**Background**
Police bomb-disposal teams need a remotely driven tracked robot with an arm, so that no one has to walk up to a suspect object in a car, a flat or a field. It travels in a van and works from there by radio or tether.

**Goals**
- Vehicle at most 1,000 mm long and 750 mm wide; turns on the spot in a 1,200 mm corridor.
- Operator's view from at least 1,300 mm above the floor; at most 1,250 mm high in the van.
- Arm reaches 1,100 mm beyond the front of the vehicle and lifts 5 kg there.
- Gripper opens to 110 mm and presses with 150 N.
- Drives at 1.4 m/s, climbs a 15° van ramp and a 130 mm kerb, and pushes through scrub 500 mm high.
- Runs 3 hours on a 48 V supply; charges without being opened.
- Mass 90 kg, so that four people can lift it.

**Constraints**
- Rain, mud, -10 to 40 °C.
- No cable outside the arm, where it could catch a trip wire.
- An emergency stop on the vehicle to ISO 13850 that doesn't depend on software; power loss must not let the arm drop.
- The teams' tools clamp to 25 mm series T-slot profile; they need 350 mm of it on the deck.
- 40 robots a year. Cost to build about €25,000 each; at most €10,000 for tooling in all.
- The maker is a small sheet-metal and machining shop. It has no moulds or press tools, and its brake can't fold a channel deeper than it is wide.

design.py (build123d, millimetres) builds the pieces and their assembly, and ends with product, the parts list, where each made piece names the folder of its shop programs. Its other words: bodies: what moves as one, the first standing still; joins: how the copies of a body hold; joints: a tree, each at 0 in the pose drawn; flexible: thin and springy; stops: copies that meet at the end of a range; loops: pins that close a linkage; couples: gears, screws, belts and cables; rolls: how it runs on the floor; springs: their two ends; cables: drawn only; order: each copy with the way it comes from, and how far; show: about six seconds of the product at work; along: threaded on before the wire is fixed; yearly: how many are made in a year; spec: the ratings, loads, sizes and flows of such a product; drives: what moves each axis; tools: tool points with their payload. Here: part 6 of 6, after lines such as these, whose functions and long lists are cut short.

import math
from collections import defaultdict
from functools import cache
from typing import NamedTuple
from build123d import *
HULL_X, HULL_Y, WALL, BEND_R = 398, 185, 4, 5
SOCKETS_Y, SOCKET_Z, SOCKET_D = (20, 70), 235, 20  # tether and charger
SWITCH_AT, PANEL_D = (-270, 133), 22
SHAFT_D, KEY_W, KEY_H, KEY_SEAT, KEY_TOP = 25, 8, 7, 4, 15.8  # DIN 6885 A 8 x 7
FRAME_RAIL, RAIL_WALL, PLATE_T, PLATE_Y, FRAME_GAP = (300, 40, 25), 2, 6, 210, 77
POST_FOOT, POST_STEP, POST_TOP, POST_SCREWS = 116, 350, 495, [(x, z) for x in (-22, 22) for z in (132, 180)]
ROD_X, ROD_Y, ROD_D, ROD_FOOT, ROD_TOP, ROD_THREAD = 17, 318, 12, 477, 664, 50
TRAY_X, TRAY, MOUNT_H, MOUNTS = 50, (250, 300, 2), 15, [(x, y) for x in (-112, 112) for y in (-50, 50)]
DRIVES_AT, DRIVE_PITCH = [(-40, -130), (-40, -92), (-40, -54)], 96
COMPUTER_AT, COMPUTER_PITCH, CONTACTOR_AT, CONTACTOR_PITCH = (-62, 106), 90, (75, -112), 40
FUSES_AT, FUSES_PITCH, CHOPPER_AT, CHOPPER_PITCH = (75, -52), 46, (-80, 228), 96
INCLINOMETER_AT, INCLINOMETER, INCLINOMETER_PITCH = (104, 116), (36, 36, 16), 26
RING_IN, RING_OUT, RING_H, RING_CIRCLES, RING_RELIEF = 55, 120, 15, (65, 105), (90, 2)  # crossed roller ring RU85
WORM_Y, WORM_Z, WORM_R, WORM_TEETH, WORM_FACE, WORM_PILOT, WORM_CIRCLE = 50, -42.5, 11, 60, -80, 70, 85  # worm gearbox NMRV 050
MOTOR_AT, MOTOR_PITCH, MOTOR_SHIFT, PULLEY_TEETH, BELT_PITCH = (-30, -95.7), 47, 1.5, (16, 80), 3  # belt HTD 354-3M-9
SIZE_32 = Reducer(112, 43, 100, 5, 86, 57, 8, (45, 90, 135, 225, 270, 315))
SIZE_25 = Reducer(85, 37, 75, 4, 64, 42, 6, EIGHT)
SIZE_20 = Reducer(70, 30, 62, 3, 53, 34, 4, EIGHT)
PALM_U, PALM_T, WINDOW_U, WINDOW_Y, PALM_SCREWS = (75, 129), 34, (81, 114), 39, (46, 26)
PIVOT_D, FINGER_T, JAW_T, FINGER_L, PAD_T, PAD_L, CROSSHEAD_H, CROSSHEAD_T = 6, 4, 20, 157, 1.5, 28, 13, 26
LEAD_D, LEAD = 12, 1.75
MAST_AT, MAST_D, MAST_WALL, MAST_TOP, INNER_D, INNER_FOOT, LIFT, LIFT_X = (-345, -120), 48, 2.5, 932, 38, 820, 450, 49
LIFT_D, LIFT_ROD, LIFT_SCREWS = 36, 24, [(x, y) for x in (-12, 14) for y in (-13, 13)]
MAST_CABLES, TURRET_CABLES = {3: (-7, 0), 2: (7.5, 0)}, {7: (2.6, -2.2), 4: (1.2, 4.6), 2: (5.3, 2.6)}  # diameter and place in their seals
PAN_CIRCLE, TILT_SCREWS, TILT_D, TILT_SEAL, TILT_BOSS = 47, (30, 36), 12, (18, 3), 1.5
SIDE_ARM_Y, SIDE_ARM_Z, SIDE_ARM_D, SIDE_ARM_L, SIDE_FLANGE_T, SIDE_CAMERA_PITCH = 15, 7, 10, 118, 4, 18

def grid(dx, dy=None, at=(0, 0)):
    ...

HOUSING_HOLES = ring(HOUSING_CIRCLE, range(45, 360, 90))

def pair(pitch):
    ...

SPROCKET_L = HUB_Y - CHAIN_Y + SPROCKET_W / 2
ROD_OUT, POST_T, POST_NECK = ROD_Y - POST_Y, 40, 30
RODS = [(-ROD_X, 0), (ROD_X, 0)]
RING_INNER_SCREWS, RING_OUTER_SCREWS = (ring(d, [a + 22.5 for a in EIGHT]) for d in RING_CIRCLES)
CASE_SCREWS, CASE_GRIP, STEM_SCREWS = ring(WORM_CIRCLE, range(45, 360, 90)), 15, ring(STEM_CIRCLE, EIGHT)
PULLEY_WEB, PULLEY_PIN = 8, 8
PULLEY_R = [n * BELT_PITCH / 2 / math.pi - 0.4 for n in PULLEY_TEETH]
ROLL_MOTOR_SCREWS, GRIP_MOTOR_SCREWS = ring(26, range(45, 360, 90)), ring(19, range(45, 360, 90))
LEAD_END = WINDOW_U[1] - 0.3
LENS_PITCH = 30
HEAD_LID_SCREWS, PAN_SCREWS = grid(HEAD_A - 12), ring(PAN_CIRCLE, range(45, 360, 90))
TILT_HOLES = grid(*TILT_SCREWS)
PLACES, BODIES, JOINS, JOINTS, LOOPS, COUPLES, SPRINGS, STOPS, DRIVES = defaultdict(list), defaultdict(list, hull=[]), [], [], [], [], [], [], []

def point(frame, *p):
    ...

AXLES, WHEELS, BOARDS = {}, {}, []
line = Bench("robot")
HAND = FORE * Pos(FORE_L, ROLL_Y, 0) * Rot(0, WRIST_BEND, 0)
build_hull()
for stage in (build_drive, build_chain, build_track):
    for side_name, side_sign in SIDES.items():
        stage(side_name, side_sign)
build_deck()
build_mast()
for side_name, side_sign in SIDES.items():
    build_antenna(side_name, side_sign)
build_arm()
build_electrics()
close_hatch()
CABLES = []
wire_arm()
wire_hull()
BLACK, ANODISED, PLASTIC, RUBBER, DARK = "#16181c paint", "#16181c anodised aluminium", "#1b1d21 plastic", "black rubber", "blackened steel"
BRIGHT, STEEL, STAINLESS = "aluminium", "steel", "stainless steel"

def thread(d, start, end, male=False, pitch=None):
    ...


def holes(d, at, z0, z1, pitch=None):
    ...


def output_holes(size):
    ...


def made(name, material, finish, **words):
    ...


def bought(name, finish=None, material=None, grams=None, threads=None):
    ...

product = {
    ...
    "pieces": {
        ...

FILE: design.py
        "Frame plate": made("Frame plate", "aluminium 6061-T6", ANODISED),
        "Frame spacer": made("Frame spacer", "aluminium 7075-T6", BRIGHT),
        "Roller bar": made("Roller bar", "aluminium 6061-T6", ANODISED),
        "Guide strip": made("Guide strip", "acetal (POM)", PLASTIC),
        "Post": made("Post", "aluminium 6061-T6", ANODISED, threads=[thread(12, (x, POST_TOP, ROD_OUT), (x, ROD_FOOT - 3, ROD_OUT)) for x, _ in RODS]),
        "Guide rod": made("Guide rod", "alloy steel 42CrMo4", "chrome", threads=[thread(12, (0, 0, ROD_THREAD), (0, 0, 0), True)]),
        "Spring seat": made("Spring seat", "aluminium 6061-T6", BRIGHT),
        "Top spring": made("Top spring", "stainless steel 304", STAINLESS),
        "Slider": made("Slider", "aluminium 6061-T6", ANODISED),
        "Guide tube": made("Guide tube", "aluminium 7075-T6", BRIGHT),
        "Top bar": made("Top bar", "aluminium 6061-T6", BRIGHT),
        "Top wheel": made("Top wheel", "PA6", PLASTIC),
        "Top hub": made("Top hub", "aluminium 6061-T6", ANODISED),
        "Top spacer": made("Top spacer", "aluminium 6061-T6", BRIGHT),
        "Top axle": made("Top axle", "aluminium 7075-T6", BRIGHT),
        "Top washer": made("Top washer", "stainless steel 303", STAINLESS),
        "Spacer sleeve": made("Spacer sleeve", "acetal (POM)", PLASTIC),
        "Rocker": made("Rocker", "aluminium 7075-T6", ANODISED),
        "Pivot bush": made("Pivot bush", "phosphor bronze", "bronze"),
        "Road axle": made("Road axle", "aluminium 7075-T6", BRIGHT),
        "Road wheel": made("Road wheel", "aluminium 6061-T6", ANODISED),
        "Frame rail": made("Frame rail", "aluminium 6061-T6", ANODISED),
        "Rail sleeve": made("Rail sleeve", "aluminium 6061-T6", BRIGHT),
        "Wheel hub": made("Wheel hub", "aluminium 6061-T6", ANODISED),
        "End wheel": made("End wheel", "PA6", PLASTIC),
        "Wheel disc": made("Wheel disc", "aluminium 6061-T6", ANODISED),
        "Hub cap": made("Hub cap", "aluminium 6061-T6", BRIGHT),
        "Gasket": made("Gasket", "foam", RUBBER),
        "Front deck": made("Front deck", "aluminium 5052-H32", BLACK),
        "Handle": made("Handle", "stainless steel 304", STAINLESS),
        "Rear deck": made("Rear deck", "aluminium 5052-H32", BLACK),
        "Radio box": made("Radio box", "PA12", "#b9bcc0 paint"),
        "Antenna foot": made("Antenna foot", "aluminium 6061-T6", ANODISED, threads=[thread(16, (0, 0, -3), (0, 0, -13), True)]),
        "Antenna post": made("Antenna post", "aluminium 6061-T6", ANODISED),
        "Post cap": made("Post cap", "aluminium 6061-T6", ANODISED),
        "Side arm": made("Side arm", "aluminium 6061-T6", ANODISED),
        "Mast foot": made("Mast foot", "aluminium 6061-T6", ANODISED),
        "Mast tube": made("Mast tube", "aluminium 6061-T6", ANODISED),
        "Mast clamp": made("Mast clamp", "aluminium 6061-T6", ANODISED),
        "Lift tube": made("Lift tube", "aluminium 6061-T6", ANODISED),
        "Mast piston": made("Mast piston", "acetal (POM)", PLASTIC),
        "Mast bush": made("Mast bush", "acetal (POM)", PLASTIC),
        "Mast yoke": made("Mast yoke", "aluminium 6061-T6", ANODISED),
        "Mast neck": made("Mast neck", "aluminium 6061-T6", ANODISED),
        "Head box": made("Head box", "PA12", BLACK),
        "Tilt shaft": made("Tilt shaft", "stainless steel 303", STAINLESS),
        "Head lid": made("Head lid", "aluminium 5052-H32", BLACK),
        "Head gasket": made("Head gasket", "foam", RUBBER),
        "Camera pod": made("Camera pod", "PA12", BLACK),
        "Pod lid": made("Pod lid", "aluminium 5052-H32", BLACK),
        "Pod gasket": made("Pod gasket", "foam", RUBBER),
        "Lamp pod": made("Lamp pod", "PA12", BLACK),
        "Plinth": made("Plinth", "aluminium 6061-T6", ANODISED),
        "Drive cheek": made("Drive cheek", "aluminium 6061-T6", BRIGHT),
        "Input collar": made("Input collar", "aluminium 6061-T6", BRIGHT),
        "Shoulder hub": made("Shoulder hub", "aluminium 6061-T6", ANODISED),
        "Idle cheek": made("Idle cheek", "aluminium 6061-T6", BRIGHT),
        "Slot filler": made("Slot filler", "PA12", BLACK),
        "Driver board": made("Driver board", "FR4", "green plastic"),
        "Turntable": made("Turntable", "aluminium 6061-T6", BRIGHT),
        "Turret shaft": made("Turret shaft", "alloy steel 42CrMo4", "blackened steel"),
        "Slip ring plate": made("Slip ring plate", "aluminium 6061-T6", BRIGHT),
        "Turret cover": made("Turret cover", "PA12", BLACK),
        "Shoulder socket": made("Shoulder socket", "aluminium 6061-T6", ANODISED),
        "Elbow housing": made("Elbow housing", "aluminium 6061-T6", ANODISED),
        "Rotor shaft": made("Rotor shaft", "stainless steel 303", STAINLESS),
        "Elbow bearing plate": made("Elbow bearing plate", "aluminium 6061-T6", BRIGHT),
        "Elbow cup": made("Elbow cup", "aluminium 6061-T6", ANODISED),
        "Elbow sleeve": made("Elbow sleeve", "aluminium 7075-T6", BRIGHT),
        "Elbow cap": made("Elbow cap", "aluminium 6061-T6", ANODISED),
        "Tube socket": made("Tube socket", "aluminium 6061-T6", ANODISED),
        "Upper arm tube": made("Upper arm tube", "aluminium 6061-T6", ANODISED),
        "Forearm tube": made("Forearm tube", "aluminium 6061-T6", ANODISED),
        "Forearm collar": made("Forearm collar", "aluminium 6061-T6", ANODISED),
        "Wrist housing": made("Wrist housing", "aluminium 6061-T6", ANODISED),
        "Wrist bearing plate": made("Wrist bearing plate", "aluminium 6061-T6", BRIGHT),
        "Wrist cheek": made("Wrist cheek", "aluminium 6061-T6", ANODISED),
        "Wrist sleeve": made("Wrist sleeve", "aluminium 7075-T6", BRIGHT),
        "Wrist cap": made("Wrist cap", "aluminium 6061-T6", ANODISED),
        "Wrist base": made("Wrist base", "aluminium 6061-T6", ANODISED),
        "Roll cover": made("Roll cover", "aluminium 6061-T6", ANODISED),
        "Palm": made("Palm", "aluminium 7075-T6", ANODISED),
        "Crosshead": made("Crosshead", "phosphor bronze", "bronze", threads=[thread(LEAD_D, (-CROSSHEAD_H / 2, 0, 0), (CROSSHEAD_H / 2, 0, 0))]),
        "Lead screw": made("Lead screw", "stainless steel 303", STAINLESS, threads=[thread(LEAD_D, (0, 0, PALM_U[0] + 4), (0, 0, LEAD_END), True)]),
        "Roll spindle": made("Roll spindle", "aluminium 6061-T6", ANODISED),
        "Thrust washer": made("Thrust washer", "phosphor bronze", "bronze"),
        "Jaw": made("Jaw", "PA12", BLACK),
        "Finger plate": made("Finger plate", "aluminium 7075-T6", ANODISED),
        "Finger spacer": made("Finger spacer", "aluminium 6061-T6", BRIGHT),
        "Jaw pad": made("Jaw pad", "rubber NR", RUBBER),
        "Outer link": made("Outer link", "aluminium 7075-T6", ANODISED),
        "Inner link": made("Inner link", "aluminium 7075-T6", ANODISED),
        "Finger washer": made("Finger washer", "aluminium 6061-T6", BRIGHT),
        "Link pin": made("Link pin", "stainless steel 420", STAINLESS),
        "Roll gear": made("Roll gear", "steel C45", "blackened steel"),
        "Pillar": made("Pillar", "aluminium 6061-T6", BRIGHT),
        "Motor plate": made("Motor plate", "aluminium 6061-T6", BRIGHT),
        "Roll pinion": made("Roll pinion", "steel C45", "blackened steel"),
        "Wrist shelf": made("Wrist shelf", "aluminium 5052-H32", BRIGHT),
        "Camera housing": made("Camera housing", "PA12", BLACK),
        "Camera lid": made("Camera lid", "aluminium 5052-H32", BLACK),
        "Camera gasket": made("Camera gasket", "foam", RUBBER),
        "Wrist cover": made("Wrist cover", "aluminium 5052-H32", BLACK),
        "Corner post": made("Corner post", "aluminium 6061-T6", BRIGHT),
        "Wrist floor": made("Wrist floor", "aluminium 5052-H32", BLACK),
        "Wrist gasket": made("Wrist gasket", "foam", RUBBER),
        "Wrist lid": made("Wrist lid", "aluminium 5052-H32", BLACK),
        "Wrist socket": made("Wrist socket", "aluminium 6061-T6", ANODISED),
        "Rod block": made("Rod block", "aluminium 6061-T6", ANODISED),
        "Guard rod": made("Guard rod", "aluminium 6061-T6", ANODISED),
        "Tray": made("Tray", "aluminium 5052-H32", BRIGHT),
        "Power board": made("Power board", "FR4", "green plastic"),
        "Battery strap": made("Battery strap", "aluminium 5052-H32", BRIGHT),
        "Hatch": made("Hatch", "aluminium 5052-H32", BLACK),
        "Deck rail": made("Deck rail", "aluminium 6063-T6", BRIGHT),
        "Rail bracket": made("Rail bracket", "aluminium 6063-T6", "#d8304a paint"),
        "Bracket gusset": made("Bracket gusset", "aluminium 5052-H32", "#d8304a paint"),
        "Thin nut M8": bought("ISO4035 M8"),
        "Lock nut M8": bought("ISO7040 M8"),
        "Head lamp": bought("LED lamp 12 V 1 W, 17 mm, sealed", "chrome", "aluminium 6061-T6", 12),
        "Drive camera": bought("bullet camera 12 V 1 W, 22 mm, sealed", BLACK, "aluminium 6061-T6", 35),
        "Cable bush 12": bought("snap bush for a 12 hole", PLASTIC, "PA6", 0.2),
        "Tether socket": bought("circular socket M20 for the tether, with cap", STEEL, "aluminium 6061-T6", 30, [thread(SOCKET_D, (0, 0, 0), (0, 0, -20), True, 1)]),
        "Panel nut M20": bought("panel nut M20 x 1", STEEL, "brass C360", 6, holes(SOCKET_D, [(0, 0)], 0, 4, 1)),
        "Charging socket": bought("circular socket M20 for the charger, 54.6 V 5 A, with cap", STEEL, "aluminium 6061-T6", 30, [thread(SOCKET_D, (0, 0, 0), (0, 0, -20), True, 1)]),
        "Brake chopper": bought("shunt regulator 48 V with braking resistor, cuts in at 56 V, 800 W for 10 s", BRIGHT, "aluminium 6061-T6", 280, holes(4, pair(CHOPPER_PITCH), 0, 10)),
        "Shaft seal": bought("radial shaft seal 25 x 40 x 7", RUBBER, "rubber NBR", 9),
        "Bearing 6005 inner": bought("BEARING 6005"),
        "Bearing 6005 outer": bought("BEARING 6005"),
        "Key 8x7x22": bought("parallel key DIN 6885 A 8 x 7 x 22", STEEL, "steel", 9),
        "Track motor": bought("flat brushless servo gearmotor 48 V 500 W, 100 mm, planetary gearbox 20:1, hollow output, brake and encoder", BLACK, "steel", 3900, holes(5, HOUSING_HOLES, 0, -12)),
        "Track motor output": bought("flat brushless servo gearmotor 48 V 500 W, 100 mm, planetary gearbox 20:1, hollow output, brake and encoder", STEEL, "steel", 300),
        "Key 8x7x70": bought("parallel key DIN 6885 A 8 x 7 x 70", STEEL, "steel", 30),
        "Sprocket": bought("sprocket 06B-1, 22 teeth, bore 25 with keyway", "blackened steel", "steel", 170, [thread(5, (-21, 0, SPROCKET_L - 4.5), (-SHAFT_D / 2, 0, SPROCKET_L - 4.5))]),
        "Chain": bought("roller chain 06B-1, 158 links", STEEL, "steel", 620),
        "Lock nut M5": bought("ISO7040 M5"),
        "Clinch nut M5": bought("self-clinching nut M5 for an 8 hole", STAINLESS, "stainless steel 303", 5, holes(5, [(0, 0)], 0.2 - WALL, 7)),
        "Roller stud": bought("stud track roller 19 x 8, M6", STEEL, "steel", 5, [thread(6, (0, 0, 0), (0, 0, 0.2 - PLATE_T), True)]),
        "Roller": bought("stud track roller 19 x 8, M6", "chrome", "steel", 12),
        "Lock nut M6": bought("ISO7040 M6"),
        "Nut M12": bought("ISO4032 M12"),
        "Guide liner": bought("PTFE-lined plain bush ISO 3547, 12 x 14 x 15", STEEL, "steel", 4.3),
        "Bearing 6004 inner": bought("BEARING 6004"),
        "Bearing 6004 outer": bought("BEARING 6004"),
        "Circlip 42": {**bought("internal circlip DIN 472, 42 x 1.75", STAINLESS, "stainless spring steel 301", 6), "flexible": True},
        "Bearing 6201 inner": bought("BEARING 6201"),
        "Bearing 6201 outer": bought("BEARING 6201"),
        "Circlip 32": {**bought("internal circlip DIN 472, 32 x 1.2", STAINLESS, "stainless spring steel 301", 2.5), "flexible": True},
        "Strut barrel": bought("coil-over damper strut 130, spring 44 N/mm, preloaded to 800 N", BRIGHT, "aluminium 6061-T6", 90),
        "Strut rod": bought("coil-over damper strut 130, spring 44 N/mm, preloaded to 800 N", "chrome", "steel", 70),
        "Strut spring": bought("coil-over damper strut 130, spring 44 N/mm, preloaded to 800 N", "blackened steel", "spring steel", 115),
        "Washer M5": bought("ISO7089 M5", DARK),
        "Washer M8": bought("ISO7089 M8", STAINLESS),
        "Washer M10": bought("ISO7089 M10", DARK),
        "Track": bought("endless rubber track belt 100 wide, aramid cord, 61 drive lugs", RUBBER, "rubber", 4200),
        "Shim 3": bought("shim ring DIN 988, 3 x 6 x 1", STAINLESS, "stainless steel 304", 0.2),
        "Shim 5": bought("shim ring DIN 988, 5 x 10 x 1", STAINLESS, "stainless steel 304", 0.5),
        "Shim 6": bought("shim ring DIN 988, 6 x 12 x 1", STAINLESS, "stainless steel 304", 0.7),
        "Shim 10": bought("shim ring DIN 988, 10 x 16 x 1", STAINLESS, "stainless steel 304", 1.0),
        "Shim 16": bought("shim ring DIN 988, 16 x 22 x 1", STAINLESS, "stainless steel 304", 1.4),
        "Cable bush 7": bought("snap bush for a 7 hole", PLASTIC, "PA6", 0.1),
        "Deck bush 12": bought("snap bush for a 12 hole in 3 sheet", PLASTIC, "PA6", 0.2),
        "Main switch": bought("main switch (battery isolator) 48 V 100 A, 22 mm barrel", "chrome", "ABS", 60, [thread(PANEL_D, (0, 0, 0), (0, 0, -34), True, 1)]),
        "Panel nut M22": bought("panel nut M22 x 1", STEEL, "brass C360", 7, holes(PANEL_D, [(0, 0)], 0, 4, 1)),
        "Radio": bought("mesh radio 12 V 8 W for video and control", BRIGHT, "aluminium 6061-T6", 220, holes(4, pair(60), 0, 10)),
        "Stop button": bought("emergency stop switch 48 V 2 A, 22 mm, latching", "#c0281e plastic", "ABS", 45, [thread(PANEL_D, (0, 0, 0), (0, 0, -34), True, 1)]),
        "Tapping screw": bought("TAPPING 2.9x9.5", DARK),
        "Stub antenna": bought("stub antenna 900 MHz, M10 stud", PLASTIC, "ABS", 50, [thread(10, (0, 0, 0), (0, 0, -12), True)]),
        "Antenna base": bought("whip antenna 1.4 GHz on a spring base, M10 stud", "chrome", "steel", 45, [thread(10, (0, 0, 0), (0, 0, -10), True)]),
        "Antenna whip": bought("whip antenna 1.4 GHz on a spring base, M10 stud", PLASTIC, "ABS", 25),
        "Side camera": bought("miniature camera 12 V 1 W, sealed", BLACK, "aluminium 6061-T6", 40, holes(3, pair(SIDE_CAMERA_PITCH), 0, -7)),
        "Mast seal": bought("multi-hole cable seal for a 24 hole, cables of 3 and 2", RUBBER, "rubber EPDM", 4),
        "Mast tie": bought("cable tie 4.8 x 300, weatherproof", PLASTIC, "PA6", 1.7),
        "Lift actuator": bought("linear actuator 48 V 30 W, brushless, 450 stroke, 300 N, self-locking, with SPI rotor encoder and limit switches", BRIGHT, "aluminium 6061-T6", 1000, holes(5, LIFT_SCREWS, 0, 12)),
        "Lift rod": bought("linear actuator 48 V 30 W, brushless, 450 stroke, 300 N, self-locking, with SPI rotor encoder and limit switches", BRIGHT, "aluminium 6061-T6", 250, holes(8, [(0, 0)], LIFT + 10, LIFT - 6)),
        "Pan servo": bought("hollow-shaft servo actuator 12 V 6 W, 2 N m, 54 mm, CAN, sealed to IP65", BLACK, "aluminium 6061-T6", 140, holes(3, PAN_SCREWS, 0, 7)),
        "Pan output": bought("hollow-shaft servo actuator 12 V 6 W, 2 N m, 54 mm, CAN, sealed to IP65", STEEL, "steel", 30),
        "Tilt servo": bought("hollow-shaft servo actuator 12 V 6 W, 2 N m, 40 x 46, CAN with terminator", BLACK, "aluminium 6061-T6", 100, holes(3, TILT_HOLES, 0, 7)),
        "Tilt output": bought("hollow-shaft servo actuator 12 V 6 W, 2 N m, 40 x 46, CAN with terminator", STEEL, "steel", 25, [thread(4, (0, -10, 32), (0, -TILT_D / 2, 32))]),
        "Tilt seal": bought("radial shaft seal 12 x 18 x 3", RUBBER, "rubber NBR", 1),
        "Zoom camera": bought("zoom block camera 12 V 3 W", "#20303c plastic", "aluminium 6061-T6", 110, holes(3, grid(LENS_PITCH), 0, -7)),
        "Turret motor": bought("brushless geared motor 48 V 100 W, 42 mm, planetary 10:1, power-off brake and SPI rotor encoder", BLACK, "steel", 850),
        "Turret motor shaft": bought("brushless geared motor 48 V 100 W, 42 mm, planetary 10:1, power-off brake and SPI rotor encoder", STEEL, "steel", 12),
        "Bearing 7001 inner": bought("angular contact ball bearing 7001, 12 x 28 x 8, 30 degrees, sealed", STEEL, "steel", 7),
        "Bearing 7001 outer": bought("angular contact ball bearing 7001, 12 x 28 x 8, 30 degrees, sealed", STEEL, "steel", 15),
        "Worm": bought("worm gearbox NMRV 050, 60:1, hollow output 25, sealed and filled with oil", STEEL, "steel", 300),
        "Worm case": bought("worm gearbox NMRV 050, 60:1, hollow output 25, sealed and filled with oil", BRIGHT, "aluminium 6061-T6", 2150,
                            holes(8, CASE_SCREWS, 0, -12) + holes(8, CASE_SCREWS, 2 * WORM_Z, 2 * WORM_Z + 12) + [thread(4, (WORM_FACE, y, z), (WORM_FACE + 12, y, z)) for y, z in grid(MOTOR_PITCH, at=(WORM_Y, WORM_Z))]),
        "Roller ring outer": bought("crossed roller bearing RU85, 55 x 120 x 15, sealed", STEEL, "steel", 600),
        "Roller ring inner": bought("crossed roller bearing RU85, 55 x 120 x 15, sealed", STEEL, "steel", 400, holes(5, RING_INNER_SCREWS, RING_H, 0)),
        "Read head": bought("absolute magnetic encoder read head 3.3 V", PLASTIC, "ABS", 4),
        "Plinth grommet": bought("sealing grommet for a 6 hole in 5 plate and a lead of 2", RUBBER, "rubber EPDM", 0.3),
        "Bearing 3001 inner": bought("double-row angular contact ball bearing 3001, 12 x 28 x 12, sealed", STEEL, "steel", 10),
        "Bearing 3001 outer": bought("double-row angular contact ball bearing 3001, 12 x 28 x 12, sealed", STEEL, "steel", 22),
        "Reducer 32 housing": bought("strain wave reducer, size 32, 160:1, with crossed roller bearing and seal", STEEL, "steel", 1250),
        "Reducer 32 flexspline": bought("strain wave reducer, size 32, 160:1, with crossed roller bearing and seal", STEEL, "steel", 900, output_holes(SIZE_32)),
        "Reducer 32 wave generator": bought("strain wave reducer, size 32, 160:1, with crossed roller bearing and seal", STEEL, "steel", 250),
        "Shoulder motor": bought("brushless servo motor 48 V 200 W, 57 mm, brake and encoder", BLACK, "steel", 1150, holes(4, grid(MOTOR_PITCH), 0, -9)),
        "Shoulder motor shaft": bought("brushless servo motor 48 V 200 W, 57 mm, brake and encoder", STEEL, "steel", 15),
        "Motor pulley": bought("timing pulley HTD 3M, 16 teeth, bore 8, with two flanges and a cross-drilled hub", STEEL, "steel", 21),
        "Input pulley": bought("timing pulley HTD 3M, 80 teeth, bore 12", BRIGHT, "aluminium 6061-T6", 100, [thread(5, (PULLEY_R[1], 0, -PULLEY_WEB / 2), (6, 0, -PULLEY_WEB / 2))]),
        "Shoulder belt": bought("timing belt HTD 354-3M-9", RUBBER, "rubber", 8),
        "Bearing 6807 inner": bought("thin-section ball bearing 6807, 35 x 47 x 7", STEEL, "steel", 14),
        "Bearing 6807 outer": bought("thin-section ball bearing 6807, 35 x 47 x 7", STEEL, "steel", 14),
        "Trunnion seal": bought("radial shaft seal 38 x 48 x 4", RUBBER, "rubber NBR", 4),
        "Filler screw": bought("TAPPING 2.9x19", DARK),
        "Code ring 46": bought("magnetic code ring 35 x 46", STEEL, "steel", 14),
        "Board spacer M3x8": bought("hexagon spacer M3 x 8, male and female", "brass", "brass C360", 1.4, [thread(3, (0, 0, 0), (0, 0, -6), True)] + holes(3, [(0, 0)], 8, 2)),
        "Turret seal": bought("multi-hole cable seal for a 24 hole, cables of {}, {} and {}".format(*TURRET_CABLES), RUBBER, "rubber EPDM", 4),
        "Code ring 142": bought("magnetic code ring 130 x 142", STEEL, "steel", 90),
        "Worm wheel": bought("worm gearbox NMRV 050, 60:1, hollow output 25, sealed and filled with oil", STEEL, "steel", 1050),
        "Turret slip ring": bought("flanged slip ring 45 mm with drive pin, 5 ways of 10 A, 12 of 2 A and a coaxial one, leads of 7, 4 and 2", BLACK, "aluminium 6061-T6", 230),
        "Turret slip ring rotor": bought("flanged slip ring 45 mm with drive pin, 5 ways of 10 A, 12 of 2 A and a coaxial one, leads of 7, 4 and 2", STEEL, "aluminium 6061-T6", 60),
        "Spring pin 8x20": bought("slotted spring pin ISO 8752, 8 x 20", DARK, "spring steel", 4.8),
        "Bearing 6803 inner": bought("BEARING 6803"),
        "Bearing 6803 outer": bought("BEARING 6803"),
        "Elbow stator": bought("frameless torque motor 48 V 100 W, 64 x 17, 0.75 N m", "copper", "steel", 190),
        "Elbow rotor": bought("frameless torque motor 48 V 100 W, 64 x 17, 0.75 N m", STEEL, "steel", 58),
        "Brake": bought("power-off brake 48 V 4 W, 55 x 8, 1 N m", "blackened steel", "steel", 90),
        "Brake disc": bought("power-off brake 48 V 4 W, 55 x 8, 1 N m", STEEL, "steel", 12),
        "Joint encoder": bought("dual absolute magnetic encoder head 3.3 V, 55 mm", "green plastic", "ABS", 8),

        "Rotor code ring": bought("magnetic code ring 17 x 27", STEEL, "steel", 5),
        "Reducer 25 housing": bought("strain wave reducer, size 25, 160:1, with crossed roller bearing and seal", STEEL, "steel", 650),
        "Reducer 25 flexspline": bought("strain wave reducer, size 25, 160:1, with crossed roller bearing and seal", STEEL, "steel", 450, output_holes(SIZE_25)),
        "Reducer 25 wave generator": bought("strain wave reducer, size 25, 160:1, with crossed roller bearing and seal", STEEL, "steel", 100),
        "Output code ring": bought("magnetic code ring 12 x 27", STEEL, "steel", 6),
        "Elbow O-ring": bought("ORING 73.6x1.5"),
        "Wrist stator": bought("frameless torque motor 48 V 50 W, 43 x 17, 0.27 N m", "copper", "steel", 85),
        "Wrist rotor": bought("frameless torque motor 48 V 50 W, 43 x 17, 0.27 N m", STEEL, "steel", 22),
        "Reducer 20 housing": bought("strain wave reducer, size 20, 160:1, with crossed roller bearing and seal", STEEL, "steel", 350),
        "Reducer 20 flexspline": bought("strain wave reducer, size 20, 160:1, with crossed roller bearing and seal", STEEL, "steel", 240, output_holes(SIZE_20)),
        "Reducer 20 wave generator": bought("strain wave reducer, size 20, 160:1, with crossed roller bearing and seal", STEEL, "steel", 60),
        "Wrist O-ring": bought("ORING 53.6x1.5"),
        "Bearing 6807 pair inner": bought("matched pair of thin-section ball bearings 6807 with spacers, 35 x 47 x 21", STEEL, "steel", 40),
        "Bearing 6807 pair outer": bought("matched pair of thin-section ball bearings 6807 with spacers, 35 x 47 x 21", STEEL, "steel", 40),
        "Grip motor": bought("brushless geared motor 48 V 60 W, 26 mm, planetary 83:1, SPI rotor encoder", STEEL, "steel", 245, holes(2.5, GRIP_MOTOR_SCREWS, 0, -8)),
        "Grip motor shaft": bought("brushless geared motor 48 V 60 W, 26 mm, planetary 83:1, SPI rotor encoder", STEEL, "steel", 5),
        "Dowel 5x10": bought("dowel pin ISO 8734, 5 m6 x 10", STEEL, "steel", 1.5),
        "Jaw screw": bought("TAPPING 2.9x13", STAINLESS),
        "E-clip": bought("DIN6799 5"),
        "Key 4x4x10": bought("parallel key DIN 6885 A 4 x 4 x 10", STEEL, "steel", 1.1),
        "Circlip 35": {**bought("external circlip DIN 471, 35 x 1.5", STAINLESS, "stainless spring steel 301", 4), "flexible": True},
        "Roll motor": bought("brushless geared motor 48 V 30 W, 32 mm, planetary 125:1, power-off brake 0.1 N m and SPI rotor encoder", STEEL, "steel", 370, holes(3, ROLL_MOTOR_SCREWS, 0, -8)),
        "Roll motor shaft": bought("brushless geared motor 48 V 30 W, 32 mm, planetary 125:1, power-off brake 0.1 N m and SPI rotor encoder", STEEL, "steel", 12),
        "Spring pin 3x16": bought("slotted spring pin ISO 8752, 3 x 16", DARK, "spring steel", 0.6),
        "Standoff M3x18": bought("STANDOFF M3x18"),
        "Slip ring": bought("capsule slip ring 22 mm, 12 ways, 2 A", PLASTIC, "ABS", 22),
        "Slip ring rotor": bought("capsule slip ring 22 mm, 12 ways, 2 A", PLASTIC, "ABS", 5),
        "Wrist camera": bought("block camera 12 V 2 W", "#20303c plastic", "aluminium 6061-T6", 90, holes(3, grid(LENS_PITCH), 0, -7)),
        "Cover bush 6": bought("sealing grommet for a 6 hole in 1.5 sheet and a lead of 2", RUBBER, "rubber EPDM", 0.2),
        "Standoff M3x10": bought("STANDOFF M3x10"),
        "Rubber mount": bought("anti-vibration mount 20 x 15, M5 female at both ends", RUBBER, "steel", 14, holes(5, [(0, 0)], 0, 7) + holes(5, [(0, 0)], MOUNT_H, MOUNT_H - 7)),
        "Servo drive": bought("servo drive 48 V 15 A, 30 A peak, CAN with terminator switch, 12 V logic supply, two-channel safe torque off that also cuts its brake output", BLACK, "aluminium 6061-T6", 300, holes(4, pair(DRIVE_PITCH), 0, 10)),
        "Computer": bought("fanless computer 12 V 15 W with three CAN ports, digital and analogue I/O and video encoder", BRIGHT, "aluminium 6061-T6", 450, holes(4, pair(COMPUTER_PITCH), 0, 10)),
        "Contactor": bought("contactor 48 V 50 A with 40 A fuse and minus stud, coil 12 V", PLASTIC, "ABS", 190, holes(4, pair(CONTACTOR_PITCH), 0, 10)),
        "Fuse block": bought("fuse block 58 V with minus bus and charging diode, blade fuses of 15, 10, 7.5 and 3 A", PLASTIC, "ABS", 90, holes(4, pair(FUSES_PITCH), 0, 10)),
        "Inclinometer": bought("two-axis inclinometer 5 V 0.3 W, USB, with gyro, 0.2 degrees", BLACK, "aluminium 6061-T6", 40, holes(4, pair(INCLINOMETER_PITCH), 0, 10)),
        "Battery": bought("lithium iron phosphate battery pack 48 V 20 Ah with protection board, thermistor, fuse and handle", "#2456a8 plastic", "ABS", 9400),
        "Bright screw M4x16": bought("ISO7380 M4x16", STAINLESS),
        "Bright screw M8x35": bought("ISO7380 M8x35", STAINLESS),
        "Bright cap screw M6x20": bought("ISO4762 M6x20", STAINLESS),
        "Button screw M2.5x8": bought("ISO7380 M2.5x8", DARK),
        "Button screw M3x4": bought("ISO7380 M3x4", DARK),
        "Button screw M3x8": bought("ISO7380 M3x8", DARK),
        "Button screw M3x14": bought("ISO7380 M3x14", DARK),
        "Button screw M4x6": bought("ISO7380 M4x6", DARK),
        "Button screw M4x10": bought("ISO7380 M4x10", DARK),
        "Button screw M4x16": bought("ISO7380 M4x16", DARK),
        "Button screw M4x30": bought("ISO7380 M4x30", DARK),
        "Button screw M5x8": bought("ISO7380 M5x8", DARK),
        "Button screw M5x10": bought("ISO7380 M5x10", DARK),
        "Button screw M5x12": bought("ISO7380 M5x12", DARK),
        "Button screw M5x16": bought("ISO7380 M5x16", DARK),
        "Button screw M5x20": bought("ISO7380 M5x20", DARK),
        "Button screw M5x35": bought("ISO7380 M5x35", DARK),
        "Button screw M5x60": bought("ISO7380 M5x60", DARK),
        "Button screw M6x16": bought("ISO7380 M6x16", DARK),
        "Button screw M6x20": bought("ISO7380 M6x20", DARK),
        "Button screw M8x16": bought("ISO7380 M8x16", DARK),
        "Button screw M8x20": bought("ISO7380 M8x20", DARK),
        "Button screw M8x25": bought("ISO7380 M8x25", DARK),
        "Button screw M8x50": bought("ISO7380 M8x50", DARK),
        "Button screw M10x20": bought("ISO7380 M10x20", DARK),
        "Cap screw M2.5x10": bought("ISO4762 M2.5x10", DARK),
        "Cap screw M2.5x12": bought("ISO4762 M2.5x12", DARK),
        "Cap screw M2.5x16": bought("ISO4762 M2.5x16", DARK),
        "Cap screw M3x6": bought("ISO4762 M3x6", DARK),
        "Cap screw M3x8": bought("ISO4762 M3x8", DARK),
        "Cap screw M3x12": bought("ISO4762 M3x12", DARK),
        "Cap screw M3x20": bought("ISO4762 M3x20", DARK),
        "Cap screw M3x30": bought("ISO4762 M3x30", DARK),
        "Cap screw M4x10": bought("ISO4762 M4x10", DARK),
        "Cap screw M4x12": bought("ISO4762 M4x12", DARK),
        "Cap screw M4x16": bought("ISO4762 M4x16", DARK),
        "Cap screw M4x35": bought("ISO4762 M4x35", DARK),
        "Cap screw M4x45": bought("ISO4762 M4x45", DARK),
        "Cap screw M5x12": bought("ISO4762 M5x12", DARK),
        "Cap screw M5x20": bought("ISO4762 M5x20", DARK),
        "Cap screw M5x30": bought("ISO4762 M5x30", DARK),
        "Cap screw M5x40": bought("ISO4762 M5x40", DARK),
        "Cap screw M6x12": bought("ISO4762 M6x12", DARK),
        "Cap screw M6x20": bought("ISO4762 M6x20", DARK),
        "Cap screw M6x50": bought("ISO4762 M6x50", DARK),
        "Cap screw M8x25": bought("ISO4762 M8x25", DARK),
        "Cap screw M10x35": bought("ISO4762 M10x35", DARK),
        "Flat screw M3x12": bought("ISO10642 M3x12", DARK),
        "Flat screw M5x20": bought("ISO10642 M5x20", DARK),
        "Set screw M4x4": bought("ISO4026 M4x4", DARK),
        "Set screw M5x8": bought("ISO4026 M5x8", DARK),
        "Set screw M5x12": bought("ISO4026 M5x12", DARK),
        "Set screw M6x12": bought("ISO4026 M6x12", DARK),
    },
    "bodies": dict(BODIES),
    "joins": JOINS,
    "joints": JOINTS,
    "stops": STOPS,
    "loops": LOOPS,
    "couples": COUPLES,
    "springs": SPRINGS,
    "drives": DRIVES,
    # Load chart, which the computer enforces from the joints' angles, the load that shoulder and elbow weigh, and the inclinometer.
    #   It stops any move that would bring the centre of mass's plumb line within 40 of the road wheels (42 N m, 7.5 degrees), and ramps the tracks at 0.6 m/s2 when it is within 80.
    #   Straight ahead, from the turret's axis: 5 kg to 1170 and 3 kg to the full 1410 on the level; 5 kg to 930 nose down by 5 degrees, and to 670 by 10.
    #   5 kg at 1410 leaves 13 (13.6 N m). It goes there only in creep: tracks braked, hull level within 1 degree, the arm at a fifth of its speed (1 N m to start the shoulder).
    "tools": [{"on": "Palm-1", "at": point(HAND, 320, 0, 0), "payload_kg": 5}],
    # Rails
    #   48 V, 40 A: battery (own fuse) - main switch - 40 A fuse and contactor.
    #   48 V switched, 40 A (the link): contactor - three servo drives.
    #   Return: battery - the contactor's minus stud - three servo drives and the fuse block. The cables of 6 (10 mm2) and of 1.5 are single cores; all others hold both their leads.
    #   Every thinner 48 V lead starts at its own fuse in the fuse block:
    #     15 A, switched: the brake chopper, a cable of 7 (2 x 1.5 mm2). It holds the bus at 56 V when a full pack takes no braking current.
    #     10 A, switched, and 3 A, ahead of the contactor: the power board, a cable of 7 (5 x 0.75 mm2), and through its bus switch to the hull bus and the arm bus, cables of 4 (2 x 0.75 mm2 and CAN).
    #     7.5 A, at the battery: the charging socket, a cable of 5 (2 x 0.75 mm2); a diode keeps its contacts dead.
    #   Precharge, a pulse of 6.7 A at most: the power board's 3 A supply - a switch, 8.2 ohms and a diode - the link. With the driver boards idling, it is within 3 V of the pack in 0.15 s.
    #   12 V, 5 A: the power board's converter, ahead of the contactor - computer (a cable of 5), radio, head lamps and the servo drives' logic.
    #   12 V stopped, 1.8 A: stop button - the computer's enable switch on the power board - both safe torque off channels of servo drives 3, 2 and 1 (cables of 3),
    #     the bus switch, the precharge, the mast bus and, through the computer's close switch, the contactor's coil (a lead of 2).
    #   12 V, 0.3 A and 3.3 V, 0.1 A: made on each driver board, for its gates, controller and encoders.
    #   CAN, three lines from the computer, each with 120 ohms at both ends:
    #     computer - servo drives 3, 2 and 1, cables of 3; power board - pan and tilt servos;
    #     turret driver - lift driver - power board (the computer on a stub of 0.2 m) - slip ring - elbow, wrist, grip and roll drivers.
    # Loads and inputs, with the cable that reaches each
    #   Track motors (15 A, 30 A peak) with brake and encoder: servo drives 1 and 2, one hybrid cable of 11 (3 x 2.5 mm2) each.
    #   Shoulder motor (5 A, 10 A peak) with brake and encoder: servo drive 3, a hybrid cable of 7 (3 x 0.75 mm2) through the turret's slip ring, which also carries the arm bus and the video.
    #   A driver has three chip selects: two on its encoder plug, for the rotor's ring and the output's ring or the limit switches, and the third on the plug for a read head.
    #   Turret motor (2.5 A) with brake, rotor encoder and read head, lift actuator (1 A) with rotor encoder and limit switches: the tray's driver boards, cables of 4, 3 and 2.
    #   Elbow motor (2.5 A, 4.5 A peak), brake and encoder, and the shoulder's read head: the driver board on the idle cheek, cables of 3 and 2.
    #   Wrist motor (1.5 A, 3 A peak), brake and encoder: the driver board in the elbow cup, cables of 3 and 2.
    #   Roll motor (1 A) with brake, rotor encoder and read head, grip motor (1.5 A, through the slip ring): the driver boards in the wrist box, cables of 3 and 2.
    #   The arm's leads are threaded with their crimped contacts bare, which then click into the plugs.
    #   Pan and tilt servos, the pod's two lamps: the mast bus, a cable of 3 (12 V and CAN). Head lamps: a cable of 3, and pairs of 1.5 from lamp to lamp.
    #   Cameras: the computer, one coaxial cable of 2 each, which powers them too. It has to turn the side cameras' pictures by 90 degrees, left and right in opposite ways. Radio and tether: the computer, cables of 4. Inclinometer: the computer, a cable of 3.
    #   Stop button: the power board, a cable of 3. With no software it takes torque and brake supply from the servo drives, cuts both buses, pan and tilt, and opens the contactor,
    #   so the brakes close even while the tracks regenerate. The computer reads it and drops its enable, as it does on the operator's stop or a lost radio link, until a reset.
    #   Start: enable, precharge, and the contactor closes once the link is within 3 V of the pack; if it isn't half full after 0.05 s, or within 3 V after 0.25 s, enable drops again.
    #   Weld check: after each stop, and before each start, the link must have bled to 3 V under the pack within 3 s, or the robot stays disabled.
    "cables": CABLES,
    "order": line.steps,
    "rolls": {"along": [1, 0, 0], "wheels": [[wheel, WHEELS[wheel]] for wheel in ("right rear wheel", "left rear wheel")]},
    "show": [
        {"move": {"roll": 300, "shoulder": 22, "elbow": -12, "wrist": -25, "pan": 35, "tilt": -35}, "seconds": 1.4},
        {"move": {"turret": 15, "shoulder": 8, "elbow": -8, "wrist": 8, "wrist roll": 90, "grip": 14, "pan": 5, "tilt": -5}, "seconds": 1.1},
        {"move": {"shoulder": -8, "elbow": -3, "wrist": 5}, "seconds": 0.7},
        {"move": {"grip": 0}, "seconds": 0.6},
        {"move": {"turret": 55, "shoulder": 45, "elbow": 5, "wrist": -50, "wrist roll": 0, "pan": 40, "tilt": -40, "mast lift": -260}, "seconds": 1.4},
        {"move": {"roll": 0, "turret": 15}, "seconds": 1},
    ],
    "spec": {"grams": 90000, "volts": 48, "run_hours": 3},
}
